We need a palletizing robot arm of our own: floor-mounted, four axes. The customer is a rental firm that hires them out by the season to people packing bags and cartons. Units get moved often, work in flour and cement dust at 0 to 40 °C, and are run by people with a morning's training. So if an axis hits the end of its travel at full speed, it should cost a cheap part and not a main one. It lifts 180 kg, gripper included, at 3,200 mm from the waist axis, with pallets all round it. The load must stay level without anyone programming that. At 2.4 m out, the tool face has to get from 200 to 2,000 mm above the floor. A quarter turn with full load at 2.5 m should take 2.2 s at most, with the load turned a quarter on the way. Gripper and load have up to 70 kg m² about the flange axis.

Grippers fit ISO 9409-1-125-6-M10 and need a 10 mm air line and a signal lead. With its plugs pulled, the base must stand on the firm's 900 by 750 mm floor plates, which they'll drill to our pattern for M20 bolts. Sites give 400 V three-phase and 12 kW. Keep the arm under 1,500 kg so a two-tonne fork truck can shift it. It must still know its position after six months unplugged in the store.

We'd build 300 a year, and the arm without its control cabinet should cost under €30,000 to make. The maker is a jobbing foundry with a machine shop. There's no money for permanent metal moulds, and their boring machine reaches only about 200 mm into a part.

**Design reasoning**

**Holding 180 kg level at 3.2 m**

I start with the links. I put the shoulder 280 mm ahead of the waist axis and 700 mm up, then add a 1,300 mm lower arm, a 1,350 mm forearm and 270 mm from wrist pivot to flange. They add up to 3,200 mm.

The flange must stay level. A fifth motor at the wrist could do it, but the payload alone puts 180 × 9.81 × 0.27 = 477 N m on that pivot all the time. That means another servo, brake and reducer, against a €30,000 limit. Two passive parallelograms do the same with castings and bearings: post, rear link, bell crank and lower arm; then bell crank, upper link, wrist and forearm. Because the wrist only translates, the payload acts on shoulder and elbow as if it hung at the wrist pivot.

The price of this is a folding limit. The bell crank's front arm is 310 by 240 mm, so the upper parallelogram goes flat with the forearm atan(240/310) = 37.7° above level. I limit the forearm to 20° up. There the upper link still has a lever of 392 × sin 17.7° = 119 mm.

The elbow drive could sit on the turntable and work through a third parallelogram. That would take 83 kg off the elbow, or 83 × 9.81 × 1.3 = 1.06 kN m off the shoulder, but adds a crank, a link and more pivots to seal against cement. I put the motor on the elbow axis instead.

At the elbow the payload makes 180 × 9.81 × 1.35 = 2.4 kN m; with forearm and wrist I estimate 3.6. A 5.5 kW motor gives 35 N m × 157 × 0.8 = 4.4 kN m through a size 500N reducer. At the shoulder the payload makes 4.7 kN m and the whole arm about 9.7. A 7.5 kW motor gives 48 × 157 × 0.8 = 6.0 kN m, which isn't enough alone. A bigger drive isn't the answer: 9.7 kN m at 120°/s is 20 kW, and the site has 12.

So a balancer pulls on the lower arm. Three nested steel springs have a combined rate of about 104 N/mm. They pull 12 kN with the arm upright and 12 + 0.104 × 171 = 29.8 kN at full lean, on a lever of 190 mm: 5.7 kN m. The shoulder keeps about 4.0 there. Its worst pose is a lean of about 40° with the forearm level, where I estimate 5.5. A gas cylinder would be shorter, but it loses pressure, and a rental firm would have to check it.

The forearm and wrist housing are A356 aluminium. The same forearm in iron would weigh about 60 kg more and add about 0.8 kN m at the shoulder in its worst pose, where only 0.5 is left. The lower arm, turntable, base and links are ductile iron, which is cheaper and stands the knocks.

**A full turn at the waist, with the cables inside**

The harnesses should rise through the waist axis, so the reducer is hollow, size 320C, and its motor stands beside it. A 28-tooth pinion drives a 130-tooth wheel on a centre gear round the cable tube. Two Ø32 harnesses pass through bushes of 72 mm bore.

For the quarter turn at 2.5 m I estimate an inertia of 1,900 kg m². At the rated 3,136 N m it takes 2√(1.57 × 1,900 / 3,136) = 1.95 s. The flange has a 2 kW motor and 500 N m, so 70 kg m² turns a quarter in 2√(1.57 × 70 / 500) = 0.94 s.

This reducer is my tightest choice. At full reach the bearing carries an estimated 12 kN m at rest, of 20.6 allowed. The next size needs a wider drum and costs more. I keep the 320C, and the controller must hold the waist's working starts and stops to its rated torque and the shoulder's to 11 kN m.

From the turntable to the forearm the arm's conduit is Ø42. It has 1,320 mm free over the shoulder, where it needs 1,190, and 1,060 mm over the elbow, where it needs 980. The air line and signal lead run in the arm harness.

**What gives in a crash**

A fixed waist stop would cost part of the circle. Mine is a lever that swings 28° either way between two abutments on the base. The turntable pushes it with a 44.45 mm square steel bar, which bends, takes about 8 kJ and is then renewed. At full reach and speed the arm holds about ½ × 3,200 × 2.09² = 7 kJ. A drive that keeps pushing adds up to 7.84 × 0.073 / 0.26 = 2.2 kJ over the bend, so either it's cut in time or the bar must grow.

Shoulder and lower elbow limit have honeycomb buffers between cast lugs. The long one crushes at 144 kN and the short ones at 106. The shoulder's peak of 17 kN m on a 225 mm lever is 76 kN, so the drive alone can't crush them. They take 6.5 and 2.2 kJ; what reaches them must still be worked out. The long one also puts 144 × 0.225 = 32 kN m on the waist bearing, above its 20.6, so its shock rating must be checked.

The forearm's upper limit has no such stop, since the links are too slender to take the elbow's torque. A cam under the forearm's nose opens a limit switch, which cuts the drives and drops the brakes. Downward, the forearm may pitch 120°; with the shoulder far forward, only the controller holds it to that.

**Making 300 a year without metal moulds**

The large parts are sand castings with draft, cores and 3 mm of stock on machined faces. The turntable's cheeks, housing and deck won't leave a split pattern, so it is cast from a foam pattern that burns out in the sand, and its walls need no draft. Coaxial bores too far apart for the short boring reach are cut from both sides: the wrist's cheeks stand 276 mm apart over their outer faces, and three pairs of clamping holes hold the housing for both. Pins, covers and tubes are turned; plates are laser-cut.

Motors, brakes, reducers, bearings, seals, the balancer's guide bushes and clamps are bought. Three motors share one 180 mm flange. The four link pivots share one tapered bearing, 32907. Each link carries a pair in each of its eyes, so its force passes between them. Lip seals and O-rings guard pivots and reducers from dust; the balancer's two open vents still need filters.

Assembly goes upward: base, waist reducer and gears, turntable, shoulder, lower arm, forearm, then the wrist built on the bench. The balancer's springs are pressed down and caged between head and piston before the shell goes on. To pin the rod, a jack pushes it out 8 mm, and the same jack unloads the pin for service. Each axis is zeroed with an 8 mm pin through two reamed holes. The reducers aren't dowelled, so changing one means zeroing again.

**Against the brief**

- Payload of 180 kg: to be tested. On estimated masses the elbow needs 3.6 of its rated 4.4 kN m and the shoulder 5.5 of 6.0, which is a thin margin. The waist bearing's small reserve depends on the controller.
- Reach of 3,200 mm: missed by 5 mm. The shoulder stops at 85°, which gives 3,195.
- All round: met, ±180°.
- Level load: met, by the linkage.
- Tool face from 200 to 2,000 mm at 2.4 m: met at both ends. At 2,000 mm high it reaches about 2,640. At 200 mm the forearm points 54° down, of 120° allowed.
- Quarter turn in 2.2 s: 1.95 s calculated; to be tested.
- Crash costs only a cheap part: to be tested at waist, shoulder and lower elbow limit; missed for the forearm's pitch, which relies on switch and brakes at 20° up and on the controller alone at 120° down. The flange has no stop either; only the controller keeps it within ±360°, and the elbow to its own upper limit.
- Gripper face, air and signal: met, with six M10 on a 125 mm circle, a 10 mm line and a twelve-core lead.
- Floor plate: met for size, 760 by 641 mm with sockets; missed for standing fast, since the plates need floor anchors that aren't worked out. At the long buffer's 32 kN m of tilt, four bolts carry about 32 / (4 × 0.457) = 18 kN each.
- 400 V: met. 12 kW: to be tested. The motors' ratings add up to 22.5 kW, so the cabinet must share out the power.
- Under 1,500 kg: met on an estimate of 1,180.
- Six months unplugged: to be tested. Four encoders draw 0.4 mA, so one 2.4 Ah cell lasts 6,000 hours, about eight months, and there are two.
- Dust and 0 to 40 °C: to be tested. Flour dust can explode, and the motors have no rating for that; the firm must say which sites are zoned for it.
- 300 a year without metal moulds: met for the moulds, if the turntable's foam is cut from block; the number isn't shown until machining hours are added up.
- €30,000: not costed; that takes quotes before release. Four drives instead of five, the smaller waist reducer and sand castings serve it.

One more weak spot is the rim of the forearm's first window. I estimate 170 MPa there in the worst emergency stop. Sand-cast A356-T6 yields at about 165, so there is no margin and the rim may stay bent. It gets strain gauges on the first arm.

The model below doesn't have these changes yet; the first four alter castings and hold up its release:

1. Thicken that rim until it stays safely below yield, about 165 MPa in A356-T6, and in daily work below the fatigue strength, which is far lower. The weight comes off the shoulder's margin. Work out the second window's rim with it, where the floor is only 10 mm thick.
2. Add a limit switch for 120° down, and work out how early both must trip, and how far shoulder and elbow must be slowed, for the brakes to stop the forearm before its linkage goes flat. It may cost some pitch, but 12° up must remain, or the tool face won't get to 2,000 mm at 2.4 m; from there, with both axes at 120°/s, the linkage is flat in (37.7 − 12) / 240 = 0.11 s.
3. Give the elbow's upper limit a crush buffer, with lugs that clear the conduit over the elbow, and the flange a swinging stop like the waist's, which leaves it about ±180°. From gripper and load alone that stop must take ½ × 70 × 5.24² = 960 J.
4. Lengthen forearm and upper link by 5 mm: 280 + 1,300 × sin 85° + 1,355 + 270 = 3,200 mm. The cables at the wrist move with them, and the whole arm's motion has to be gone through again for clearance.
5. Before any arm is hired out, work out floor anchors for the plates: at rest it tilts them with 12 kN m, and weight holds only 1,360 × 9.81 × 0.375 = 5 kN m.

design.py (build123d, millimetres) builds the pieces and their assembly, and ends with product, the parts list, where each made piece names the folder of its shop programs. Its other words: bodies: what moves as one, the first standing still; joins: how the copies of a body hold; joints: a tree, each at 0 in the pose drawn; stops: copies that meet at the end of a range; loops: pins that close a linkage; couples: gears, screws, belts and cables; followers: pushed along until they touch; springs: their two ends; cables: drawn only; order: each copy with the way it comes from, and how far; show: about six seconds of the product at work; stands: false if it is held, hung or bolted down; mounted: what a wall, door or bench holds; pushed: stays until it is moved on; yearly: how many are made in a year; spec: the ratings, loads, sizes and flows of such a product; drives: what moves each axis; tools: tool points with their payload. Part 1 of 5:

FILE: design.py
"""Four-axis palletizing robot, 180 kg payload, 3200 mm reach.

Waist, shoulder, elbow and flange each have a servo motor and a two-stage cycloidal reducer.
Two parallelograms keep the flange level, and a spring balancer relieves the shoulder.
"""
import math
from functools import cache
from typing import NamedTuple

from build123d import *


X, Y, Z = Vector(1, 0, 0), Vector(0, 1, 0), Vector(0, 0, 1)
UPRIGHT = (Align.CENTER, Align.CENTER, Align.MIN)

# ---------------------------------------------------------------- skeleton
SHOULDER = (280, 700)  # x, z
LOWER_ARM, FOREARM, WRIST_REACH = 1300, 1350, 270
REAR_ARM, FRONT_ARM = (-375, 255), (310, 240)  # short sides of the two parallelograms
ELBOW = (SHOULDER[0], SHOULDER[1] + LOWER_ARM)
WRIST = (ELBOW[0] + FOREARM, ELBOW[1])
POST_PIN = (SHOULDER[0] + REAR_ARM[0], SHOULDER[1] + REAR_ARM[1])
FRONT_PIN = (ELBOW[0] + FRONT_ARM[0], ELBOW[1] + FRONT_ARM[1])
TRUNNION = (-310, 700)
ROD_LEVER = (-188, -30)  # the balancer's pin on the lower arm
ROD_PIN = (SHOULDER[0] + ROD_LEVER[0], SHOULDER[1] + ROD_LEVER[1])
ROD_REACH = math.dist(TRUNNION, ROD_PIN)
BALANCER_TILT = math.degrees(math.atan2(TRUNNION[1] - ROD_PIN[1], ROD_PIN[0] - TRUNNION[0]))
BALANCER_Y = 70
SHOULDER_RANGE, ELBOW_RANGE, PITCH_RANGE = (-40, 85), (-85, 55), (-20, 120)  # the forearm's pitch is the sum of the two
OVERRUN = 2.5  # degrees from the end of a range to its buffer

# The five eyes of the linkage lie side by side; each y is an eye's near face.
EYE_D, EYE_WIDTH, EYE_GAP = 92, 40, 3
HORN_Y, UPPER_LINK_Y, CRANK_Y, REAR_LINK_Y, POST_Y = (68 + k * (EYE_WIDTH + EYE_GAP) for k in range(5))

STOCK = 3  # machining stock on castings
DRAFT, DEEP_DRAFT = 1.5, 1.1
CORE_PRINT = 50
LEAD_IN = 0.8
# A machined face that a hand can meet ends in a chamfer. It is cut on round bosses; where no chamfer mill reaches, the pattern has a bevel deeper than the stock
RIM_BREAK, RIM_RUN_OUT, MOUTH_BREAK = 1, 0.4, 0.4
CAST_BEVEL = STOCK + RIM_BREAK
SPOT_FACE = 2
CLAMPING_HOLE = 6.8
DRILLED = 20  # wider holes are bored
PLAY, WIDE_PLAY = 0.06, 0.15  # at spigots; at large registers. It comes off the shaft, unless that is bought
GRIP = 0.02  # interference of pressed bearing rings
PITCH = {3: 0.5, 4: 0.7, 5: 0.8, 6: 1, 8: 1.25, 10: 1.5, 12: 1.75, 16: 2, 20: 2.5, 24: 3}
TAP_DRILL = {3: 2.5, 4: 3.3, 5: 4.2, 6: 5, 8: 6.8, 10: 8.5, 12: 10.2, 16: 14, 20: 17.5, 24: 21}
CLEARANCE = {3: 3.4, 4: 4.5, 5: 5.5, 6: 6.6, 8: 9, 10: 11, 12: 13.5, 16: 17.5, 20: 22}
COUNTERBORE = {5: 9.5, 6: 11, 8: 14, 10: 18, 12: 20, 16: 26, 20: 40}
SOCKET_HEAD = {3: (5.5, 2.5), 4: (7, 3), 5: (8.5, 4), 6: (10, 5), 8: (13, 6), 10: (16, 8), 12: (18, 10), 16: (24, 14)}  # across, key


class Holes(NamedTuple):
    """Like holes, from their mouths along one way."""
    points: list
    along: Vector
    d: float
    depth: float
    tap: int = 0
    thread: float = 0
    pitch: float = 0
    recess: tuple = (0, 0)  # counterbore: across, deep
    countersink: float = 0
    reamed: bool = False
    broken: float = 0  # chamfer at the mouth
    countersunk: float = 0  # chamfer in the floor of the counterbore


class Seat(NamedTuple):
    """A machined round face of a casting, with the bores in it or the spigot that it crowns."""
    at: tuple
    along: Vector  # into the metal
    face: float  # diameter faced
    cored: float = 0  # diameter of the cast hole
    bores: tuple = ()  # (diameter, depth), widest first
    spigot: tuple = ()  # diameter, height
    rim: float = 0  # diameter of the boss, if a chamfer is cut round it


class Pad(NamedTuple):
    """A machined oblong face of a casting; its length lies along x."""
    at: tuple
    along: Vector
    length: float
    width: float


class Groove(NamedTuple):
    """The groove of an O-ring in a flat face."""
    at: tuple
    along: Vector  # into the metal
    bore: float
    cord: float


class Turned(NamedTuple):
    """A stepped round piece from z = start: each step is (diameter, z of its end); a bore of 0 is solid."""
    start: float
    outside: list
    inside: list = ()
    grooves: tuple = ()  # (root diameter, z from, z to)


class Buffer(NamedTuple):
    """It stands on z = 0, with its length along x."""
    length: float
    width: float
    thick: float


class Motor(NamedTuple):
    frame: float
    length: float
    flange: float
    pilot: float
    circle: float
    screw: int
    shaft: tuple  # diameter, length
    key: tuple  # width, height above the axis
    tip_screw: int
    encoder: tuple  # diameter, length
    ring: tuple  # O-ring: bore, cord

    @property
    def seat_d(self):
        return self.pilot + PLAY


class Reducer(NamedTuple):
    """Along z from the face of the case that seats on its housing."""
    flange_d: float
    spigot_d: float
    circle: float
    screws: int
    screw: int
    spigot: float
    flange: float
    body: float
    out: float
    rim: float
    carrier_d: float
    recess_d: float
    bore: float
    module: float
    sun: int
    planet: int
    pins: int
    width: float
    crank_d: float
    bolt: int
    cluster: tuple  # (radius, angle) of the output screws between two planets
    cord: float

    @property
    def seat_d(self):
        return self.spigot_d + WIDE_PLAY

    @property
    def ring_d(self):
        return self.recess_d + 3

    @property
    def crank_radius(self):
        return self.module * (self.sun + self.planet) / 2

    @property
    def ratio(self):
        return 1 + self.pins * self.planet / self.sun


def polar(radius, angle):
    return radius * math.cos(math.radians(angle)), radius * math.sin(math.radians(angle))


def narrowed(d, length):
    """A boss's diameter so far from the parting."""
    return d - 2 * length * math.tan(math.radians(DRAFT))


def ring(count, circle, first=0):
    return [polar(circle / 2, first + 360 * k / count) for k in range(count)]


def corners(a, b):
    return [(i * a / 2, j * b / 2) for i in (-1, 1) for j in (-1, 1)]


def on_x(points, x, centre=(0, 0)):
    return [(x, centre[0] + u, centre[1] + v) for u, v in points]


def on_y(points, y, centre=(0, 0)):
    return [(centre[0] + u, y, centre[1] + v) for u, v in points]


def on_z(points, z, centre=(0, 0)):
    return [(centre[0] + u, centre[1] + v, z) for u, v in points]


def at_y(point, y):
    return point[0], y, point[1]


def clear(points, along, screw, depth, sunk=0):
    return Holes(points, along, CLEARANCE[screw], depth, recess=(COUNTERBORE[screw], sunk) if sunk else (0, 0))


def tapped(points, along, screw, thread, depth=0, pitch=0):
    return Holes(points, along, screw - pitch if pitch else TAP_DRILL[screw], depth or thread + 3 * PITCH[screw], screw, thread, pitch or PITCH[screw])


def broken(holes):
    return holes._replace(broken=MOUTH_BREAK)


def exits(holes):
    """Countersinks where these holes come out on the far side."""
    return Holes([Vector(p) + holes.along * holes.depth for p in holes.points], -holes.along, holes.d, 2, countersink=(holes.tap or holes.d) + 2 * MOUTH_BREAK)


def plug_hole(points, along, depth):
    return tapped(points, along, 10, 12, depth, pitch=1)


def zero_hole(at, along, depth):
    """Each axis has two of these, which a pin joins when the axis stands at its zero."""
    return Holes([at], along, ZERO_PIN, depth, reamed=True)


def facing(at, way, x=None):
    """A place whose z points along way."""
    return Plane(at, x_dir=x or (Y if abs(way.X) > 0.9 else X), z_dir=way).location


def buffer_threads(seat):
    return tapped([(seat * Pos(*p)).position for p in BUFFER_SCREWS], -Plane(seat).z_dir, 6, 15)


def output_groove(reducer, face, along):
    """The groove in the shoulder of an output spigot whose end lies at face; its depth counts from the carrier's rim."""
    return Groove(tuple(Vector(face) + along * reducer.rim), along, reducer.ring_d, OUTPUT_CORD)


def output_screws(reducer):
    return [polar(r, a + middle) for middle in (60, 180, 300) for r, a in reducer.cluster]


def case_screws(reducer):
    return ring(reducer.screws, reducer.circle, 180 / reducer.screws)


def motor_screws(motor):
    return ring(4, motor.circle, 45)


# ---------------------------------------------------------------- bought drives
# The reducers have the outside diameter, mass and ratings of their catalogue sizes; tooth counts and output screw patterns are estimates
LARGE_MOTOR = Motor(180, 305, 22, 114.3, 200, 12, (35, 60), (10, 20.5), 8, (112, 44), (116, 3))
ELBOW_MOTOR = LARGE_MOTOR._replace(length=250)
FLANGE_MOTOR = Motor(130, 168, 12, 110, 145, 8, (22, 40), (6, 13.5), 6, (86, 46), LARGE_MOTOR.ring)
WAIST_RV = Reducer(440, 370, 404, 16, 16, 32, 40, 83, 91, 6, 330, 314, 146, 2, 69, 40, 60, 18, 36, 16, ((135, -22.5), (135, -7.5), (135, 7.5), (135, 22.5), (102, 0)), 4)
SHOULDER_RV = Reducer(395, 350, 372, 24, 12, 42, 40, 70, 82, 7, 286, 268, 60, 2, 18, 54, 52, 18, 44, 16, ((116, -22.5), (116, -7.5), (116, 7.5), (116, 22.5), (84, 0)), 4)
ELBOW_RV = Reducer(325, 270, 298, 24, 12, 42, 33, 47, 58, 8, 240, 216, 60, 1.5, 18, 54, 52, 16, 32, 16, ((90, -27), (90, -9), (90, 9), (90, 27)), 4)
FLANGE_RV = Reducer(189, 160, 175, 16, 8, 40, 16, 22, 25, 4, 136, 124, 38, 1, 24, 39, 40, 10, 14, 8, ((50, -18), (50, 0), (50, 18)), 2.5)
CRANK_ANGLES, REDUCER_LIP = (0, 120, 240), 3
RING_WIDTH, RING_DEPTH = 1.24, 0.78  # of O-ring grooves, in cords
OUTPUT_CORD, OUTPUT_GAP = 2.5, 0.3  # an output spigot seats on its end; its shoulder stands off the carrier's rim and holds an O-ring
MOTOR_THREAD, MOTOR_BOSS = 21, (30, 12)  # bosses keep the motor screws out of the grease
PRESSURE_ANGLE, BACKLASH = 20, 0.08  # backlash in modules

# ---------------------------------------------------------------- end stops and mastering
# Each buffer is squeezed between two lugs; its screws only keep it in place. The waist's are polyurethane pads.
# The arm's are honeycomb, which bears a drive's peak torque and crushes through three quarters of its height in a crash:
# the short one takes 2.2 kJ at 106 kN, the long one 6.5 kJ at 144 kN. They are renewed after it
LEVER_PAD, SHORT_BUFFER, LONG_BUFFER = Buffer(60, 40, 20), Buffer(60, 40, 36), Buffer(80, 40, 68)
BUFFER_SEAT, BUFFER_SCREWS = 8, ((-15, 0), (15, 0))
ZERO_PIN = 8

# ---------------------------------------------------------------- base
FOOT_REAR, FOOT_FRONT, FOOT_SIDE, FOOT_HEIGHT, FOOT_RELIEF = -353, 294, 320, 45, 6
FOOT_PADS = ((-255, 196), (220, 148))  # middle in x, length
FOOT_PAD_Y, FOOT_PAD_WIDTH = 236, 168
ANCHOR_ROW = ((-280, 250), (-205, 265), (180, 250), (250, 205))
ANCHORS = [*ANCHOR_ROW, *((x, -y) for x, y in ANCHOR_ROW[::-1])]
LOCATING_HOLES = ((-243, 258), (215, 228))  # for two pins in the foundation
DRUM_D, DRUM_HEIGHT, DRUM_WALL = 494, 218, 14
WAIST_Z, WAIST_BOSS_D = 222, 448
TUNNEL_WIDTH, TUNNEL_ROOF, REAR_WALL, BASE_WINDOW = 330, 176, 18, (292, 124)
CLAMP_SCREWS, CLAMP_HEIGHT, CLAMP_FOOT = 74, 34, 8
CONDUIT_D, HARNESS_D = 42, 32
SUMP_Z, SUMP_WALL, WAIST_SEAL = 174, 10, (90, 110, 12)  # the floor under the reducer, and its seal on the cable tube
SUMP_DRAIN = (252, 0, SUMP_Z + 4.5)
CLAMP_RIB_X, CLAMP_RIB_Z = -245, 104
TUNNEL_CLAMPS = [(CLAMP_RIB_X, s * 50, CLAMP_RIB_Z) for s in (-1, 1)]
BASE_EARTH = (-271, 0, TUNNEL_ROOF)
LIFT_BOSS = (((-294, -200), (140, 202), (25, 157)), ((-291, -248), (140, 193), (100, DRUM_HEIGHT - 4)))  # x, y and z of its root and of its head
# The turntable's dog pushes a lever against either abutment, so that the waist turns a full circle.
STOP_Z, STOP_PIVOT_X, STOP_LENGTH, STOP_THICK, STOP_WIDTH, STOP_SWING = 262, -373, 114, 50, 64, 28
STOP_SHOULDER, STOP_HEAD, STOP_THREAD, STOP_SUNK = (32, 50), (45, 18), (24, 28), 10  # of the pivot screw, whose shoulder stands in the base
STOP_PIN_D, STOP_PIN_GRIP, STOP_BUFFER_X, STOP_BLOCK_WIDTH, ABUTMENT_HEIGHT = 40, 0.05, 70, 244, 40
STOP_PIN = Turned(0.5, [(STOP_PIN_D, 80)])
STOP_BUFFERS = [facing((STOP_BUFFER_X, s * STOP_WIDTH / 2, LEVER_PAD.width / 2 + 1), Y * s) for s in (-1, 1)]
WAIST_ZERO = (-326, 105)
BOX_WIDTH, BOX_BOTTOM, BOX_DEPTH, BOX_WALL, BOX_LEDGE, BOX_RECESS = 520, 6, 101, 8, 26, 20
BOX_HEIGHT, BOX_Z = DRUM_HEIGHT - BOX_BOTTOM, (DRUM_HEIGHT + BOX_BOTTOM) / 2
GASKET, GASKET_WASHER = 2.5, (8.4, 16, 1.6)  # the washers limit the squeeze of the foam
PLATE_THICK, SHEET = 4.76, 3.04
BOX_SCREWS = corners(BOX_WIDTH - 50, BOX_HEIGHT - 50)
PLATE_SCREWS = [(u, v) for u in (-190, -65, 65, 190) for v in (-88, 88)]
BASE_SEATS = [Seat((0, 0, WAIST_Z), -Z, 456, WAIST_RV.spigot_d - 2 * STOCK, ((WAIST_RV.seat_d, 35),), rim=WAIST_BOSS_D), Seat((0, 0, SUMP_Z), -Z, 0, 100, (WAIST_SEAL[1:],))]
BASE_STOP_PAD = Pad((-345, 0, STOP_Z), -Z, 176, 120)
BASE_STOP_SEAT = Seat((STOP_PIVOT_X, 0, STOP_Z), -Z, 0, 0, ((STOP_SHOULDER[0], STOP_SUNK),))
BASE_FOOT_PADS = [Pad((x, s * FOOT_PAD_Y, 0), Z, length + 4, FOOT_PAD_WIDTH + 4) for x, length in FOOT_PADS for s in (-1, 1)]
BASE_HOLES = {
    "anchors": broken(clear(on_z(ANCHORS, FOOT_HEIGHT), -Z, 20, FOOT_HEIGHT, SPOT_FACE))._replace(countersunk=MOUTH_BREAK),
    "reducer": tapped(on_z(case_screws(WAIST_RV), WAIST_Z), -Z, 16, 29),
    "stop": tapped([(STOP_PIVOT_X, 0, STOP_Z - STOP_SUNK)], -Z, STOP_THREAD[0], STOP_Z - STOP_SUNK - WAIST_Z, STOP_Z - STOP_SUNK - WAIST_Z),
    "locating": broken(Holes(on_z(LOCATING_HOLES, FOOT_HEIGHT), -Z, 16, FOOT_HEIGHT, reamed=True)),
    "drain": plug_hole([SUMP_DRAIN], -X, SUMP_DRAIN[0] - BASE_SEATS[0].cored / 2 + 1),
    "zero": zero_hole((*WAIST_ZERO, STOP_Z + ABUTMENT_HEIGHT), -Z, 16),
    "box": tapped(on_x(BOX_SCREWS, FOOT_REAR, (0, BOX_Z)), X, 8, 18),
    "clamps": tapped([(x, y + s * CLAMP_SCREWS / 2, z) for x, y, z in TUNNEL_CLAMPS for s in (-1, 1)], Z, 6, 12),
    "earth": tapped([BASE_EARTH], Z, 6, 17),
}
# The connector box and what it carries are drawn along z, which points to the rear.
BOX_SEAT = BOX_DEPTH - BOX_RECESS
BOX_PARTING = BOX_SEAT - 6
BOX_FACE = Pad((0, 0, 0), Z, BOX_WIDTH + 4, BOX_HEIGHT + 4)
BOX_HOLES = {"base": clear(on_z(BOX_SCREWS, BOX_SEAT), -Z, 8, BOX_SEAT, 8.5), "plate": tapped(on_z(PLATE_SCREWS, BOX_SEAT), -Z, 5, 12, 12)}
PLATE_SIZE = (BOX_WIDTH - 2 * BOX_WALL - 4, BOX_HEIGHT - 2 * BOX_WALL - 4)
# Power comes by a socket of size 24 B and feedback by one of size 16 B, so that neither plug fits the other
SOCKETS, SOCKET_SPANS, SOCKET_ROWS, SOCKET_WINDOW = [(-135, -35), (-135, 35)], (130, 103), 32, 35
HATCH, HATCH_WINDOW, LID_SIZE, LID_SCREWS = (135, 0), (130, 104), (160, 134), corners(146, 120)
AIR_INLET, EARTH = (0, -35), (0, 35)
PLATE_HOLES = {
    "box": clear(on_z(PLATE_SCREWS, PLATE_THICK), -Z, 5, PLATE_THICK),
    "sockets": tapped([p for socket, span in zip(SOCKETS, SOCKET_SPANS) for p in on_z(corners(span, SOCKET_ROWS), PLATE_THICK, socket)], -Z, 4, PLATE_THICK, PLATE_THICK),
    "lid": tapped(on_z(LID_SCREWS, PLATE_THICK, HATCH), -Z, 4, PLATE_THICK, PLATE_THICK),
    "air": tapped(on_z([AIR_INLET], PLATE_THICK), -Z, 16, PLATE_THICK, PLATE_THICK, pitch=1),
    "earth": tapped(on_z([EARTH], PLATE_THICK), -Z, 6, PLATE_THICK, PLATE_THICK),
}
BOARD_SIZE, BOARD_THICK, BOARD_SCREWS, BOARD_HOLE, STANDOFF = (100, 80), 1.6, corners(90, 70), 3.2, (4.2, 10)
BOARD_CELLS, HOLDER_PEGS, HOLDER_PEG = ((-18, 25), (-18, 4)), ((2.75, 6), (49.25, -6)), 2.6  # holders for AA cells
BOARD_PLUGS = [(x, -29) for x in (-30, -12, 6, 24)]  # one for each encoder
LID_HOLES = {"plate": clear(on_z(LID_SCREWS, SHEET), -Z, 4, SHEET), "standoffs": Holes(on_z(BOARD_SCREWS, SHEET), -Z, STANDOFF[0], SHEET)}

# ---------------------------------------------------------------- waist gearing
WAIST_MODULE, WHEEL_TEETH, PINION_TEETH = 3, 130, 28
WAIST_MOTOR_Y = -WAIST_MODULE * (WHEEL_TEETH + PINION_TEETH) / 2
CARRIER_Z, CARRIER_FOOT = WAIST_Z + WAIST_RV.out, WAIST_Z - WAIST_RV.spigot + REDUCER_LIP + 1
DISC_FLOOR, DISC_Z, DISC_D, DISC_REGISTER = 338, 350, 470, 406
DISC_THICK = DISC_Z - CARRIER_Z - WAIST_RV.rim - OUTPUT_GAP
DECK_SCREWS = [polar(219, a) for a in (*range(24, 76, 10), *range(124, 200, 15), 232, 243, 297)]
WHEEL_Z, WHEEL_WEB, WHEEL_FACE = 362, 12, 24
TUBE_BEARING = (90, 115, 13)  # 61818
TUBE_BEARING_Z, GEAR_SEAT = (285, 343), TUBE_BEARING[1] - GRIP
TUBE_FOOT_D, TUBE_BORE, TUBE_BOTTOM, TUBE_TOP = 98, 78, 152, 414
TUBE_SCREWS, WHEEL_SCREWS = ring(4, 116, 45), ring(8, 130)
TUBE_BEARING_TOP, TUBE_BOSS_Z = TUBE_BEARING_Z[1] + TUBE_BEARING[2], 388
TUBE_CORD, TUBE_RINGS = 3, ((84.5, 398), (92.5, 240))  # bore and height of the O-rings in turntable and carrier
CENTRE_TEETH = (CARRIER_Z - 3 - WAIST_RV.width - 1, CARRIER_Z - 2)
WAIST_DISC = Turned(CARRIER_Z, [(WAIST_RV.recess_d - WIDE_PLAY, CARRIER_Z + WAIST_RV.rim + OUTPUT_GAP), (DISC_D, DISC_Z), (DISC_REGISTER - WIDE_PLAY, DISC_Z + 6)], [(150, DISC_FLOOR), (376, DISC_Z + 6)])
DISC_HOLES = {"carrier": clear(on_z(output_screws(WAIST_RV), DISC_FLOOR), -Z, 16, DISC_FLOOR - CARRIER_Z), "deck": tapped(on_z(DECK_SCREWS, DISC_Z), -Z, 12, DISC_THICK, DISC_THICK)}
DISC_HOLES["deck exits"] = exits(DISC_HOLES["deck"])
DISC_GROOVE, DISC_OUTPUT_GROOVE = Groove((0, 0, DISC_Z), -Z, 410, 2.5), output_groove(WAIST_RV, (0, 0, CARRIER_Z), Z)
# The load stands still on the inner rings of the centre gear's bearings, so they slide on the tube; the outer rings are pressed.
CABLE_TUBE = Turned(TUBE_BOTTOM, [(WAIST_SEAL[0], CARRIER_FOOT - 8), (132, CARRIER_FOOT), (TUBE_FOOT_D - PLAY, TUBE_BEARING_Z[0]), (TUBE_BEARING[0] - 0.02, TUBE_TOP)], [(TUBE_BORE, TUBE_TOP)],
                    [(bore + 0.8, *(z + s * RING_WIDTH * TUBE_CORD / 2 for s in (-1, 1))) for bore, z in TUBE_RINGS])
LINER_COLLAR, LINER_BORE, LINER_DEPTH, LINER_MOUTH = (88, 4), 72, 12, 6  # the harnesses glide over the rounded mouths of two bushes
CENTRE_SLEEVE = Turned(TUBE_BEARING_TOP, [(TUBE_FOOT_D, TUBE_BOSS_Z - 0.3)], [(TUBE_BEARING[0] + 0.1, TUBE_BOSS_Z - 0.3)])
BEARING_SPACER = Turned(TUBE_BEARING_Z[0] + TUBE_BEARING[2], [(TUBE_FOOT_D - 1, TUBE_BEARING_Z[1])], [(TUBE_BEARING[0] + 0.1, TUBE_BEARING_Z[1])])
TUBE_HOLES = {"carrier": clear(on_z(TUBE_SCREWS, CARRIER_FOOT - 8), Z, 6, 8)}
CENTRE_GEAR = Turned(TUBE_BEARING_Z[0], [(132, CENTRE_TEETH[0]), (WAIST_RV.module * (WAIST_RV.sun + 2), CENTRE_TEETH[1]), (132, 335), (144, WHEEL_Z)],
                     [(GEAR_SEAT, TUBE_BEARING_Z[0] + TUBE_BEARING[2]), (108, TUBE_BEARING_Z[1]), (GEAR_SEAT, WHEEL_Z)])
CENTRE_GEAR_HOLES = {"wheel": tapped(on_z(WHEEL_SCREWS, WHEEL_Z), -Z, 6, 12)}
WAIST_WHEEL = Turned(TUBE_BEARING_TOP + 0.2, [(GEAR_SEAT - PLAY, WHEEL_Z), (WAIST_MODULE * (WHEEL_TEETH + 2), WHEEL_Z + WHEEL_FACE)], [(108, WHEEL_Z + WHEEL_WEB), (356, WHEEL_Z + WHEEL_FACE)])
WHEEL_HOLES = {"gear": clear(on_z(WHEEL_SCREWS, WHEEL_Z + WHEEL_WEB), -Z, 6, WHEEL_WEB)}

# ---------------------------------------------------------------- turntable
DECK_BOTTOM, DECK_TOP, DECK_CROWN, CHAMBER_TOP = 358, 393, 405, 390
DECK_LENGTH, DECK_WIDTH, DECK_BULGE, DECK_LIP = 470, 600, 196, (10, 17)  # the lip round each bulge: wide, high
PAD_X, PAD_Y, PAD_Z, PAD_SIZE, PAD_THICK, PAD_PITCH = 177, 350, 360, (120, 67), 62, 80
NEAR_CHEEK, FAR_CHEEK, CHEEK_THICK, CHEEK_TOP, CHEEK_REAR = -140, 249, 31, 772, -233
FRAME_STEP, FRAME_CORNER, ARCH_RIM = 4, 50, 18
TRUNNION_FACE, TRUNNION_SHANK, TRUNNION_SCREWS = 212, 60, ring(8, 116)  # from the balancer's middle
HOUSING_D, HOUSING_BACK, BOSS_Y, RECESS_D = 492, -44, -185, 276
SHOULDER_MOTOR_Y, SHOULDER_SEAT_Y, HOUSING_WALL = -130, -40, 24
# The lower arm's heel has a face at each of these angles, the front one leaning from the radius; buffers on the back of the housing meet them
HEEL_ANGLES, HEEL_LEAN, HEEL_RADII, HEEL_Y, LUG_ARC = (36, 113), -9, (205, 245), 30, 36
HEEL_MIDDLE, BUFFER_Y = sum(HEEL_RADII) / 2, -33
LUG_ANGLES = [heel - end - s * OVERRUN for heel, end, s in zip(HEEL_ANGLES, SHOULDER_RANGE[::-1], (1, -1))]
SHOULDER_BUFFERS = [Pos(*at_y(SHOULDER, BUFFER_Y + size.length / 2)) * Rot(0, -angle, 0) * Pos(HEEL_MIDDLE, 0) * Rot(0, -lean, 0) * facing((0, 0, s * size.thick), Z * -s, Y)
                    for angle, lean, size, s in zip(LUG_ANGLES, (HEEL_LEAN, 0), (LONG_BUFFER, SHORT_BUFFER), (-1, 1))]
# The neck under the housing is solid but for one oval core from the rear, which eases its freezing.
# A buttress on its far side carries the front buffer and the socket of the waist's dog
NECK, BUTTRESS_X, BUTTRESS_Y = (277, 432), (158, 230), 48
NECK_CORE, NECK_CORE_SIZE = (255, -84, 472), (62, 36)  # its inner end; high, wide
# The dog is a bar that hangs free below the socket. In a crash it bends by up to 50 degrees, takes 8 kJ at about 110 kN, and is renewed.
DOG_SIZE, DOG_CORNER, DOG_X, DOG_Z, DOG_SCREW_Z, DOG_PLAY = 44.45, 4, 260, (318, 493), 468, 1
DOG_BOSS, DOG_BOSS_Y = (110, 56), 72  # it thickens the far wall of the socket
DOG_HOLES = {"screw": tapped([(0, DOG_SIZE / 2, DOG_SCREW_Z - DOG_Z[0])], -Y, 10, 22)}
DOG_RELIEF = ((-40, 424), (-104, 370))  # y, z of the slope under which the dog bends past the neck
BALANCER_SWEEP = 363  # radius about the trunnions that is kept free
HOUSING_POCKETS = ((-52, 24), (30, 86), (92, 155))  # angles from, to
SHOULDER_ZERO, ZERO_BLOCK_Y, ZERO_BLOCK_ARC = (0, 253), (-110, -56), (78, 97)
SHOULDER_PLUG = (0, 110)
PEDESTAL_Z, WAIST_MOTOR_Z, PEDESTAL_PILOT, PEDESTAL_BORE, PEDESTAL_SCREWS = 410, 505, 104, 96, ring(4, 144, 45)
POST_Z, POST_FOOT, POST_FOOT_THICK, POST_SCREWS, POST_DOWELS = 755, (200, 70), 30, corners(160, 36), [(-40, 0), (40, 0)]
POST_MIDDLE = (POST_PIN[0], POST_Y + EYE_WIDTH / 2)
SHELF_Z, SHELF_BOSS_Z = 365, 330
CHEEK_CLAMP, SHELF_CLAMP = (CHEEK_REAR, NEAR_CHEEK + CHEEK_THICK / 2, 452), (-294, 50, SHELF_Z)
DECK_EARTH = (-198, 192, DECK_TOP - 1)
TURNTABLE_SEATS = {
    "disc": Seat((0, 0, DISC_Z), Z, DISC_D + 4, DISC_REGISTER - 2 * STOCK, ((DISC_REGISTER, 8),)),
    "tube": Seat((0, 0, TUBE_BOSS_Z), Z, 116, 84, ((TUBE_BEARING[0] + 0.25, 23),)),
    "pedestal": Seat((0, WAIST_MOTOR_Y, PEDESTAL_Z), -Z, 178, PEDESTAL_PILOT - 2 * STOCK, ((PEDESTAL_PILOT, 9),)),
    "reducer": Seat(at_y(SHOULDER, SHOULDER_SEAT_Y), -Y, 404, SHOULDER_RV.spigot_d - 2 * STOCK, ((SHOULDER_RV.seat_d, 44),)),
    "pilot": Seat(at_y(SHOULDER, SHOULDER_MOTOR_Y + HOUSING_WALL), -Y, 0, LARGE_MOTOR.pilot - 2 * STOCK, ((LARGE_MOTOR.seat_d, HOUSING_WALL + STOCK + 1),)),
    "motor": Seat(at_y(SHOULDER, SHOULDER_MOTOR_Y), Y, RECESS_D - 6, LARGE_MOTOR.pilot - 2 * STOCK, ((LARGE_MOTOR.seat_d, LEAD_IN),)),
    "near trunnion": Seat(at_y(TRUNNION, BALANCER_Y - TRUNNION_FACE), Y, 148, TRUNNION_SHANK - 2 * STOCK, ((TRUNNION_SHANK, 39),)),
    "far trunnion": Seat(at_y(TRUNNION, BALANCER_Y + TRUNNION_FACE), -Y, 148, TRUNNION_SHANK - 2 * STOCK, ((TRUNNION_SHANK, 39),)),
}
TURNTABLE_PADS = {
    "post": [Pad((*POST_MIDDLE, POST_Z), -Z, POST_FOOT[0] + 8, POST_FOOT[1] + 8)],
    "near": [Pad((x, -PAD_Y, PAD_Z), Y, PAD_SIZE[0] + 4, PAD_SIZE[1] + 4) for x in (-PAD_X, PAD_X)],
    "far": [Pad((x, PAD_Y, PAD_Z), -Y, PAD_SIZE[0] + 4, PAD_SIZE[1] + 4) for x in (-PAD_X, PAD_X)],
}
PAD_HOLES = [(x + s * PAD_PITCH / 2, PAD_Z) for x in (-PAD_X, PAD_X) for s in (-1, 1)]
TURNTABLE_HOLES = {
    "disc": clear(on_z(DECK_SCREWS, DECK_CROWN), -Z, 12, DECK_CROWN - DISC_Z, 4),
    "pedestal": tapped(on_z(PEDESTAL_SCREWS, PEDESTAL_Z, (0, WAIST_MOTOR_Y)), -Z, 10, 24, PEDESTAL_Z - DECK_BOTTOM),
    "reducer": tapped(on_y(case_screws(SHOULDER_RV), SHOULDER_SEAT_Y, SHOULDER), -Y, 12, 24),
    "motor": tapped(on_y(motor_screws(LARGE_MOTOR), SHOULDER_MOTOR_Y, SHOULDER), Y, 12, MOTOR_THREAD),
    "plug": plug_hole(on_y([SHOULDER_PLUG], SHOULDER_MOTOR_Y, SHOULDER), Y, HOUSING_WALL),
    "front buffer": buffer_threads(SHOULDER_BUFFERS[0]),
    "rear buffer": buffer_threads(SHOULDER_BUFFERS[1]),
    "dog": clear([(DOG_X, DOG_BOSS_Y, DOG_SCREW_Z)], -Y, 10, DOG_BOSS_Y - DOG_SIZE / 2, SPOT_FACE),
    "waist zero": zero_hole((*WAIST_ZERO, SHELF_Z), -Z, SHELF_Z - SHELF_BOSS_Z),
    "shoulder zero": zero_hole(*on_y([SHOULDER_ZERO], ZERO_BLOCK_Y[0], SHOULDER), Y, ZERO_BLOCK_Y[1] - ZERO_BLOCK_Y[0]),
    "pin keeper": tapped(on_y([(SHOULDER_ZERO[0] - 16, SHOULDER_ZERO[1])], ZERO_BLOCK_Y[0], SHOULDER), Y, 6, 12),
    "near trunnion": tapped(on_y(TRUNNION_SCREWS, BALANCER_Y - TRUNNION_FACE, TRUNNION), Y, 6, 17),
    "far trunnion": tapped(on_y(TRUNNION_SCREWS, BALANCER_Y + TRUNNION_FACE, TRUNNION), -Y, 6, 17),
    "post": tapped(on_z(POST_SCREWS, POST_Z, POST_MIDDLE), -Z, 12, 25),
    "dowels": Holes(on_z(POST_DOWELS, POST_Z, POST_MIDDLE), -Z, 10, 14, reamed=True),
    "near pads": broken(tapped(on_y(PAD_HOLES, -PAD_Y), Y, 16, 26)),
    "far pads": broken(tapped(on_y(PAD_HOLES, PAD_Y), -Y, 16, 26)),
    "cheek clamp": tapped(on_x([(0, s * CLAMP_SCREWS / 2) for s in (-1, 1)], CHEEK_REAR, CHEEK_CLAMP[1:]), X, 6, 12),
    "shelf clamp": tapped(on_z([(s * CLAMP_SCREWS / 2, 0) for s in (-1, 1)], SHELF_Z, SHELF_CLAMP), -Z, 6, 18, 18),
    "earth": tapped([DECK_EARTH], -Z, 6, 17, 17),
}
PEDESTAL_FLANGE, PEDESTAL_PLUG_Z, PEDESTAL_LUG = 22, 472, (108, -40)
PEDESTAL_SEATS = {
    "foot": Seat((0, 0, PEDESTAL_Z - 7), Z, 176, PEDESTAL_BORE - 8, spigot=(PEDESTAL_PILOT - WIDE_PLAY, 7)),
    "motor": Seat((0, 0, WAIST_MOTOR_Z), -Z, 0, PEDESTAL_BORE, ((LARGE_MOTOR.seat_d, 8),)),
}
PEDESTAL_GROOVE = Groove((0, 0, PEDESTAL_Z), Z, 110, 2.5)
PEDESTAL_TOP = Pad((18, 0, WAIST_MOTOR_Z), -Z, 224, 188)
PEDESTAL_HOLES = {
    "deck": clear(on_z(PEDESTAL_SCREWS, WAIST_MOTOR_Z), -Z, 10, WAIST_MOTOR_Z - PEDESTAL_Z, 11),
    "motor": tapped(on_z(motor_screws(LARGE_MOTOR), WAIST_MOTOR_Z), -Z, 12, PEDESTAL_FLANGE, PEDESTAL_FLANGE),
    "plug": plug_hole([(0, -84, PEDESTAL_PLUG_Z)], Y, 40),
    "clip": tapped(on_z([PEDESTAL_LUG], WAIST_MOTOR_Z), -Z, 6, 14),
}
PEDESTAL_HOLES["motor exits"] = exits(PEDESTAL_HOLES["motor"])

# ---------------------------------------------------------------- pivots
# Each link holds two bearings back to back in its own eye, so that its force passes between them; post, bell crank and horn hold the pins.
# The cups are pressed against a circlip, and the end screw clamps the cones on a shim, which is peeled to set their play.
# Shoulders and washers keep clear of the cages: 40 across at a 32907, 56 at a 32010.
LINK_BEARING, LINK_SEAL, LINK_ABUTMENT = (35, 55, 14), (45, 55, 4), 40  # 32907
CIRCLIP, CIRCLIP_GAP, CIRCLIP_GROOVE = (49, 58, 2), 30, 2.15  # DIN 472 for a bore of 55, without its lugs
HUB_BEARING, HUB_SEAL, FORK_SEAL, HUB_ABUTMENT = (50, 80, 20), (60, 72, 8), (60, 80, 8), 56  # 32010
ROD_BEARING = (40, 62, 22, 28)  # GE 40: bore, outside, widths of outer and inner ring
CAP_D, CAP_THICK, CAP_RIM, CAP_CROWN, CAP_SPIGOT, CAP_BORE, CAP_CIRCLE = 82, 9, 4, 56, 4, 50, 67
COVER_D, COVER_THICK, COVER_SPIGOT, COVER_CIRCLE = 116, 8, 10, 98
CAP_SCREWS, COVER_SCREWS = ring(4, CAP_CIRCLE), ring(8, COVER_CIRCLE, 22.5)
LINK_BORE, PIN_SHANK, PIVOT_WIDTH = LINK_BEARING[1] - GRIP, LINK_SEAL[0], 2 * EYE_WIDTH + EYE_GAP
CONE_FACES = [EYE_WIDTH / 2 + s * (LINK_BEARING[2] + CIRCLIP[2] / 2) for s in (-1, 1)]  # from the cap's face
PIN_SHOULDER, PIN_TIP = PIVOT_WIDTH - CONE_FACES[1], PIVOT_WIDTH - CONE_FACES[0] - 1.5
SLEEVE_LENGTH = 43
SHIM, COVER_BORE = 1, 72  # a shim under each cover is peeled to set the bearings' play
PIVOT_PIN = Turned(-CAP_RIM, [(CAP_D, 0), (PIN_SHANK - 0.02, PIN_SHOULDER - 1.5), (LINK_ABUTMENT, PIN_SHOULDER), (LINK_BEARING[0] - 0.01, PIN_TIP)])
HORN_PIVOT_PIN = PIVOT_PIN._replace(start=-CAP_THICK, outside=[(CAP_CROWN, -CAP_RIM), *PIVOT_PIN.outside])
FLAT_CAP = Turned(-CAP_RIM, [(CAP_D, 0), (LINK_BORE - PLAY, CAP_SPIGOT)], [(0, -1.5), (CAP_BORE, CAP_SPIGOT)])
RAISED_CAP = FLAT_CAP._replace(start=-CAP_THICK, outside=[(CAP_CROWN, -CAP_RIM), *FLAT_CAP.outside])
CAP_HOLES = {"ring": clear(on_z(CAP_SCREWS, -CAP_RIM), Z, 5, CAP_RIM), "jack": tapped(on_z(ring(2, CAP_CIRCLE, 45), -CAP_RIM), Z, 5, CAP_RIM, CAP_RIM)}
CENTRE_MARK = Holes([(0, 0, -CAP_RIM)], Z, 3, 0.5)
PIVOT_PIN_HOLES = {**CAP_HOLES, "tip": tapped([(0, 0, PIN_TIP)], -Z, 8, 17)}
PIVOT_WASHER = Turned(0, [(LINK_ABUTMENT, 6)])
PIVOT_WASHER_HOLES = {"screw": clear([(0, 0, 6)], -Z, 8, 6)._replace(countersink=17.92)}
BEARING_COVER = Turned(-COVER_THICK, [(COVER_D, 0), (HUB_BEARING[1] - PLAY, COVER_SPIGOT - SHIM)], [(0, -1), (COVER_BORE, COVER_SPIGOT - SHIM)])
COVER_HOLES = {"ring": clear(on_z(COVER_SCREWS, -COVER_THICK), Z, 6, COVER_THICK), "jack": tapped(on_z(ring(2, COVER_CIRCLE, 90), -COVER_THICK), Z, 6, COVER_THICK, COVER_THICK),
               "grease": tapped([(6, -24, -COVER_THICK)], Z, 10, COVER_THICK, COVER_THICK, pitch=1)}
SPACER_SLEEVE = Turned(0, [(HUB_SEAL[0], SLEEVE_LENGTH)], [(HUB_BEARING[0] + 0.05, SLEEVE_LENGTH)])


NEAR, FAR = 0, 1


class Eye(NamedTuple):
    """An eye of the linkage, bored from its near face at y; outer is the face that takes the cap or the pin's head."""
    at: tuple
    y: float
    bore: float
    outer: int

    @property
    def seat(self):
        return Seat(at_y(self.at, self.y), Y, EYE_D + 4, 0, ((self.bore, EYE_WIDTH + 0.5),), rim=EYE_D)

    @property
    def back(self):
        return Seat(at_y(self.at, self.y + EYE_WIDTH), -Y, EYE_D + 4, 0, ((self.bore, LEAD_IN),), rim=EYE_D)

    @property
    def mouth(self):
        return (self.seat, self.back)[self.outer]

    @property
    def screws(self):
        return tapped(on_y(CAP_SCREWS, self.mouth.at[1], self.at), self.mouth.along, 5, 15, EYE_WIDTH)

    @property
    def groove_at(self):
        """The near wall of the circlip's groove."""
        return at_y(self.at, self.y + (EYE_WIDTH - CIRCLIP_GROOVE) / 2)


# ---------------------------------------------------------------- lower arm, about the shoulder axis
ARM_NEAR, ARM_FAR, ARM_WALL, ARM_EDGE = -35, 148, 11, 14
ARM_HUB_D, ARM_PLATE_D, ARM_HEAD_D, ARM_STEP_Y, ARM_PLATE_Y = 286, 310, 278, 54, 98  # the pattern parts at ARM_PLATE_Y
ARM_REAR, ARM_FRONT = ((-94, 100), (-ARM_HEAD_D / 2, LOWER_ARM)), ((167, 100), (132, 650), (ARM_HEAD_D / 2, LOWER_ARM))
ARM_ROOM = (220, 128)  # the hollow keeps so far from the shoulder and the elbow axis
WINDOWS, WINDOW_SIZE, WINDOW_RIM = ((17, 482), (-2, 902)), (132, 74), 15
ARM_CLAMPS, ARM_CLAMP_Y = ((15, 330), (15, 900)), ARM_FAR + 5
SHOULDER_OUT_Y, SHOULDER_DISH_Y = SHOULDER_SEAT_Y + SHOULDER_RV.out, 109
ELBOW_MOTOR_Y, ELBOW_SEAT_Y = -200, -105
ELBOW_OUT_Y, ELBOW_DISH_Y, JOURNAL_Y, JOURNAL_SCREWS = ELBOW_SEAT_Y + ELBOW_RV.out, 6, 95, ring(6, 94)
HEAD = (0, LOWER_ARM)
ROD_PIN_D, ELBOW_BOSS_D = 48, 232
# A cast wall closes the elbow's grease room and keeps the journal's boss dry; the port opens behind the lowest planet
ELBOW_ROOM_D, ELBOW_ROOM_DEPTH, ELBOW_ROOM_WALL, ELBOW_PORT = 92, 12, 16, polar(85, 240)
# A buffer on the forearm meets the front of the lug under the elbow.
LUG_FRONT, LUG_DROP, LUG_Y, FORE_LUG_LENGTH = 17, 188, -100, 70
ELBOW_BUFFER = Rot(0, -ELBOW_RANGE[1] - OVERRUN, 0) * facing((LUG_FRONT + SHORT_BUFFER.thick, LUG_Y + SHORT_BUFFER.length / 2, -LUG_DROP), -X)
ELBOW_ZERO, EAR_Y, ZERO_BOSS_Y = (205, -28), (-33, -11), -40
ARM_GROOVES = {"shoulder": output_groove(SHOULDER_RV, (0, SHOULDER_OUT_Y, 0), Y), "elbow": output_groove(ELBOW_RV, at_y(HEAD, ELBOW_OUT_Y), Y)}
ARM_SEATS = {
    "shoulder": Seat((0, SHOULDER_OUT_Y, 0), Y, ARM_HUB_D + 8, 80, spigot=(SHOULDER_RV.recess_d - WIDE_PLAY, SHOULDER_RV.rim + OUTPUT_GAP)),
    "elbow": Seat(at_y(HEAD, ELBOW_OUT_Y), Y, ELBOW_BOSS_D + 8, 80, spigot=(ELBOW_RV.recess_d - WIDE_PLAY, ELBOW_RV.rim + OUTPUT_GAP)),
    "journal": Seat(at_y(HEAD, JOURNAL_Y), -Y, 124, 44, ((50, 14),)),
    "rod pin": Seat(at_y(ROD_LEVER, ARM_FAR), -Y, 90, 0, ((ROD_PIN_D, ARM_FAR - ARM_PLATE_Y + 1),)),
}
ARM_HOLES = {
    "shoulder": clear(on_y(output_screws(SHOULDER_RV), SHOULDER_DISH_Y), -Y, 16, SHOULDER_DISH_Y - SHOULDER_OUT_Y, SPOT_FACE),
    "elbow": clear(on_y(output_screws(ELBOW_RV), ELBOW_DISH_Y, HEAD), -Y, 16, ELBOW_DISH_Y - ELBOW_OUT_Y, SPOT_FACE),
    "journal": tapped(on_y(JOURNAL_SCREWS, JOURNAL_Y, HEAD), -Y, 12, 25),
    "rod pin": tapped(on_y(CAP_SCREWS, ARM_FAR, ROD_LEVER), -Y, 5, 15),
    "drain": plug_hole([(0, SHOULDER_DISH_Y, 0)], -Y, 30),
    "elbow port": plug_hole(on_y([ELBOW_PORT], ELBOW_DISH_Y, HEAD), -Y, ELBOW_DISH_Y - ELBOW_OUT_Y),
    "shoulder zero": zero_hole(at_y(SHOULDER_ZERO, ZERO_BOSS_Y), Y, 10),
    "elbow zero": zero_hole(*on_y([ELBOW_ZERO], EAR_Y[1], HEAD), -Y, EAR_Y[1] - EAR_Y[0]),
    "clamps": tapped([p for at in ARM_CLAMPS for p in on_y([(s * CLAMP_SCREWS / 2, 0) for s in (-1, 1)], ARM_CLAMP_Y, at)], -Y, 6, 18, 18),
}

# ---------------------------------------------------------------- forearm, about the elbow axis
FORE_HUB_D, FORE_NOSE_D, FORE_NOSE_Y, FORE_WALL, FORE_EDGE, FORE_RECESS_D = 322, 108, 65, 10, 12, 292
FORE_TOP = ((350, 153), (720, 128), (1030, 97))
FORE_BOTTOM = ((360, -98), (720, -58), (1030, -44))
# The hollow's floor: about 25 thick from the hub past the first window, where the arm is narrowest, then tapering to the wall
FORE_FLOOR = ((150, -108), (360, -73), (540, -62), *((x, z + FORE_WALL) for x, z in FORE_BOTTOM[1:]))
FORE_NEAR = ((200, -205), (430, -194), (860, -143), (1290, -66), (FOREARM + 60, -61))
FORE_FAR = ((200, ELBOW_SEAT_Y - 2), (430, -72), (860, 0), (1290, 60), (FOREARM + 60, 61))
FORE_ROOM = (125, 1305)
FORE_WINDOWS = (((340, -142), (130, 52), 7), ((690, -96), (120, 52), 8), ((1130, -32), (110, 52), 9))  # middle in x and y, size, slant

FORE_CLAMP, FORE_CLAMP_ANGLE = (269, -210, 48), 35
FORE_CLIPS, SPARE_THREADS = ((192, -210, -45), (634, -180, -3), (1004, -124, 12)), ((634, -180, 25), (1032, -124, 12))
FORE_LUG_Y = LUG_Y + SHORT_BUFFER.length
# A cam under the nose works the wrist's limit switch when the forearm rises past its range, so that no stop bears on the links
CAM_FACE, CAM_RADIUS, CAM_Y, CAM_WIDTH = 53.5, 70, -36, 24
NOSE = (FOREARM, 0)
FORE_SEATS = {
    "reducer": Seat((0, ELBOW_SEAT_Y, 0), -Y, 332, ELBOW_RV.spigot_d - 2 * STOCK, ((ELBOW_RV.seat_d, 44),)),
    "pilot": Seat((0, ELBOW_MOTOR_Y + HOUSING_WALL, 0), -Y, 0, ELBOW_MOTOR.pilot - 2 * STOCK, ((ELBOW_MOTOR.seat_d, HOUSING_WALL + STOCK + 1),)),
    "motor": Seat((0, ELBOW_MOTOR_Y, 0), Y, FORE_RECESS_D, ELBOW_MOTOR.pilot - 2 * STOCK, ((ELBOW_MOTOR.seat_d, LEAD_IN),)),
    "near nose": Seat(at_y(NOSE, -FORE_NOSE_Y), Y, 88, 42, ((HUB_BEARING[0], 2 * FORE_NOSE_Y + 0.5),)),
    "far nose": Seat(at_y(NOSE, FORE_NOSE_Y), -Y, 88, 42),
}
FORE_RECESS = Seat((0, ELBOW_MOTOR_Y - STOCK, 0), Y, FORE_RECESS_D)
FORE_RECESS_LIP = Seat((0, FORE_NEAR[0][1], 0), Y, 0, bores=((FORE_RECESS_D, LEAD_IN),))
FORE_HOLES = {
    "reducer": tapped(on_y(case_screws(ELBOW_RV), ELBOW_SEAT_Y), -Y, 12, 30),
    "motor": tapped(on_y(motor_screws(ELBOW_MOTOR), ELBOW_MOTOR_Y), Y, 12, MOTOR_THREAD),
    "plug": plug_hole(on_y([(0, 112), (-45, -106)], ELBOW_MOTOR_Y), Y, HOUSING_WALL),
    "elbow buffer": buffer_threads(ELBOW_BUFFER),
    "zero": zero_hole(at_y(ELBOW_ZERO, FORE_LUG_Y), -Y, 16),
    "clamp": tapped(on_y([polar(s * CLAMP_SCREWS / 2, FORE_CLAMP_ANGLE) for s in (-1, 1)], FORE_CLAMP[1], FORE_CLAMP[::2]), Y, 6, 20, 20),
    "clips": tapped(list(FORE_CLIPS[1:]), Y, 6, 24, 24),
    "blind clips": tapped([FORE_CLIPS[0], *SPARE_THREADS], Y, 6, 11),
    "lock": tapped([(FOREARM + FORE_NOSE_D / 2, 0, 0)], -X, 10, 30, 30),
}
# Three of these holes go on through the far wall, for the screws that hold the arm for boring
FORE_HOLES["clamping"] = Holes([(x, y, z) for (x, _, z), y in zip((*FORE_HOLES["clamp"].points, FORE_CLIPS[2]), (-103, -95, 34))], -Y, CLAMPING_HOLE, 22)

# ---------------------------------------------------------------- linkage
LINK_THICK, LINK_EDGE, PANEL_DEPTH = 34, 4, 9
REAR_LINK_BOW, REAR_LINK_DEPTH, REAR_PANEL_WIDTH, REAR_PANELS = 110, 88, 54, ((72, 622), (678, 1228))
UPPER_LINK_RISE, UPPER_LINK_KNEE, UPPER_LINK_DEPTH, UPPER_LINK_FLARE, UPPER_PANEL_WIDTH, UPPER_RIBS, UPPER_RIB = 35, 125, 68, 40, 40, (462, 878), 36
CRANK_HUB_D, CRANK_HOLLOW, CRANK_ROOT = 136, 188, 48
# Two holes in the web of each link, crank and post take the screws that hold it for boring
REAR_LINK_HOLES = {"clamping": Holes(on_y([(-30, 96), (-30, LOWER_ARM - 96)], REAR_LINK_Y), Y, CLAMPING_HOLE, EYE_WIDTH)}
UPPER_LINK_HOLES = {"clamping": Holes(on_y([(90, 25), (FOREARM - 90, 25)], UPPER_LINK_Y), Y, CLAMPING_HOLE, EYE_WIDTH)}
REAR_LINK_EYES = [Eye((0, 0), REAR_LINK_Y, LINK_BORE, NEAR), Eye(HEAD, REAR_LINK_Y, LINK_BORE, FAR)]
UPPER_LINK_EYES = [Eye((0, 0), UPPER_LINK_Y, LINK_BORE, NEAR), Eye(NOSE, UPPER_LINK_Y, LINK_BORE, FAR)]
CRANK_EYES, POST_EYE = [Eye(REAR_ARM, CRANK_Y, PIN_SHANK, NEAR), Eye(FRONT_ARM, CRANK_Y, PIN_SHANK, FAR)], Eye((0, 0), POST_Y, PIN_SHANK, FAR)
CRANK_FLOOR = CRANK_Y + HUB_SEAL[2] + 4
CRANK_END = CRANK_FLOOR + 2 * HUB_BEARING[2] + SLEEVE_LENGTH + COVER_SPIGOT
BRACKET_AT, BRACKET_Y, BRACKET_SCREWS = (210, 180), CRANK_Y + (EYE_WIDTH + LINK_THICK) / 2, [(-16, 0), (16, 0)]
BRACKET_SHEET, BRACKET_RADIUS, BRACKET_WIDTH, BRACKET_FOOT, BRACKET_RISE, BRACKET_SHELF = 6.35, 8, 92, 16, 148, 56
BRACKET_CLAMP = 36
CRANK_HUB = Seat((0, CRANK_END, 0), -Y, CRANK_HUB_D + 8, 66, ((HUB_BEARING[1], CRANK_END - CRANK_FLOOR),), rim=narrowed(CRANK_HUB_D, CRANK_END - CRANK_Y - EYE_WIDTH / 2))
CRANK_NEAR_FACE = Seat((0, CRANK_Y, 0), Y, CRANK_HUB_D + 4, CRANK_HUB.cored, ((HUB_SEAL[1], CRANK_FLOOR - CRANK_Y + 1),), rim=narrowed(CRANK_HUB_D, EYE_WIDTH / 2))
CRANK_HOLES = {
    "cover": tapped(on_y(COVER_SCREWS, CRANK_END), -Y, 6, 15),
    "bracket": tapped(on_y(BRACKET_SCREWS, BRACKET_Y, BRACKET_AT), -Y, 8, 16, EYE_WIDTH),
    "clamping": Holes(on_y([(-100, 135), (0, 110)], CRANK_Y), Y, CLAMPING_HOLE, EYE_WIDTH),
}
JOURNAL_FLANGE, JOURNAL_TIP = 18, CRANK_END - COVER_SPIGOT - JOURNAL_Y - 0.5
CRANK_JOURNAL = Turned(-12, [(50 - PLAY, 0), (120, JOURNAL_FLANGE), (68, CRANK_Y - JOURNAL_Y - 3), (HUB_SEAL[0], CRANK_Y + HUB_SEAL[2] - JOURNAL_Y),
                             (HUB_ABUTMENT, CRANK_FLOOR - JOURNAL_Y), (HUB_BEARING[0] - 0.01, JOURNAL_TIP)])
JOURNAL_HOLES = {"flange": clear(on_z(JOURNAL_SCREWS, JOURNAL_FLANGE), -Z, 12, JOURNAL_FLANGE), "tip": tapped([(0, 0, JOURNAL_TIP)], -Z, 12, 25)}
JOURNAL_WASHER = Turned(0, [(HUB_ABUTMENT, 9)])
JOURNAL_WASHER_HOLES = {"screw": clear([(0, 0, 9)], -Z, 12, 9)._replace(countersink=26.88)}
POST_HEIGHT = POST_PIN[1] - POST_Z
POST_SOLE = Pad((0, POST_MIDDLE[1], -POST_HEIGHT), Z, POST_FOOT[0] + 6, POST_FOOT[1] + 6)
POST_HOLES = {
    "foot": clear(on_z(POST_SCREWS, POST_FOOT_THICK - POST_HEIGHT, (0, POST_MIDDLE[1])), -Z, 12, POST_FOOT_THICK, 2),
    "dowels": Holes(on_z(POST_DOWELS, -POST_HEIGHT, (0, POST_MIDDLE[1])), Z, 10.02, 14, reamed=True),
    "clamping": Holes(on_y([(-40, -140), (40, -140)], POST_Y), Y, CLAMPING_HOLE, EYE_WIDTH),
}

# ---------------------------------------------------------------- wrist, about its pivot
FORK_IN, FORK_OUT, FORK_D, FORK_THROAT, FORK_BLEND = 69, 138, 118, 110, 120
WRIST_BOTTOM, WRIST_TOP, WRIST_NOSE_D, WRIST_WELL_D, WRIST_NECK_D = -57, 40, 224, 196, 196
FLANGE_MOTOR_Z, FLANGE_SEAT_Z, WRIST_FLOOR, WRIST_WALL = -22, -86, 20, 15
FLANGE_AXIS = (WRIST_REACH, 0)
WRIST_CLIP_PAD = (177, -22)
WRIST_CLAMPING = ((78, -30), (78, 14), (140, 14))  # for the screws that hold the housing for boring
WRIST_CLIP, WRIST_EARTH = on_y([polar(s * 15, -35) for s in (-1, 1)], -138, WRIST_CLIP_PAD)
# The limit switch is screwed into a rib in the fork's throat, and set by its thread to open 1.5 mm in, a degree past the range.
# Its lead leaves by a grommet in the foremost clamping hole
SWITCH_D, SWITCH_Z, SWITCH_TIP, SWITCH_LENGTH, SWITCH_RIB = 12, -20, 62.7, 62, (16, 30)
PLUNGER_D, PLUNGER_OUT, PLUNGER_TRAVEL = 8, 12, 6
GROMMET, GROMMET_Y = (5, CLAMPING_HOLE, 12), -134
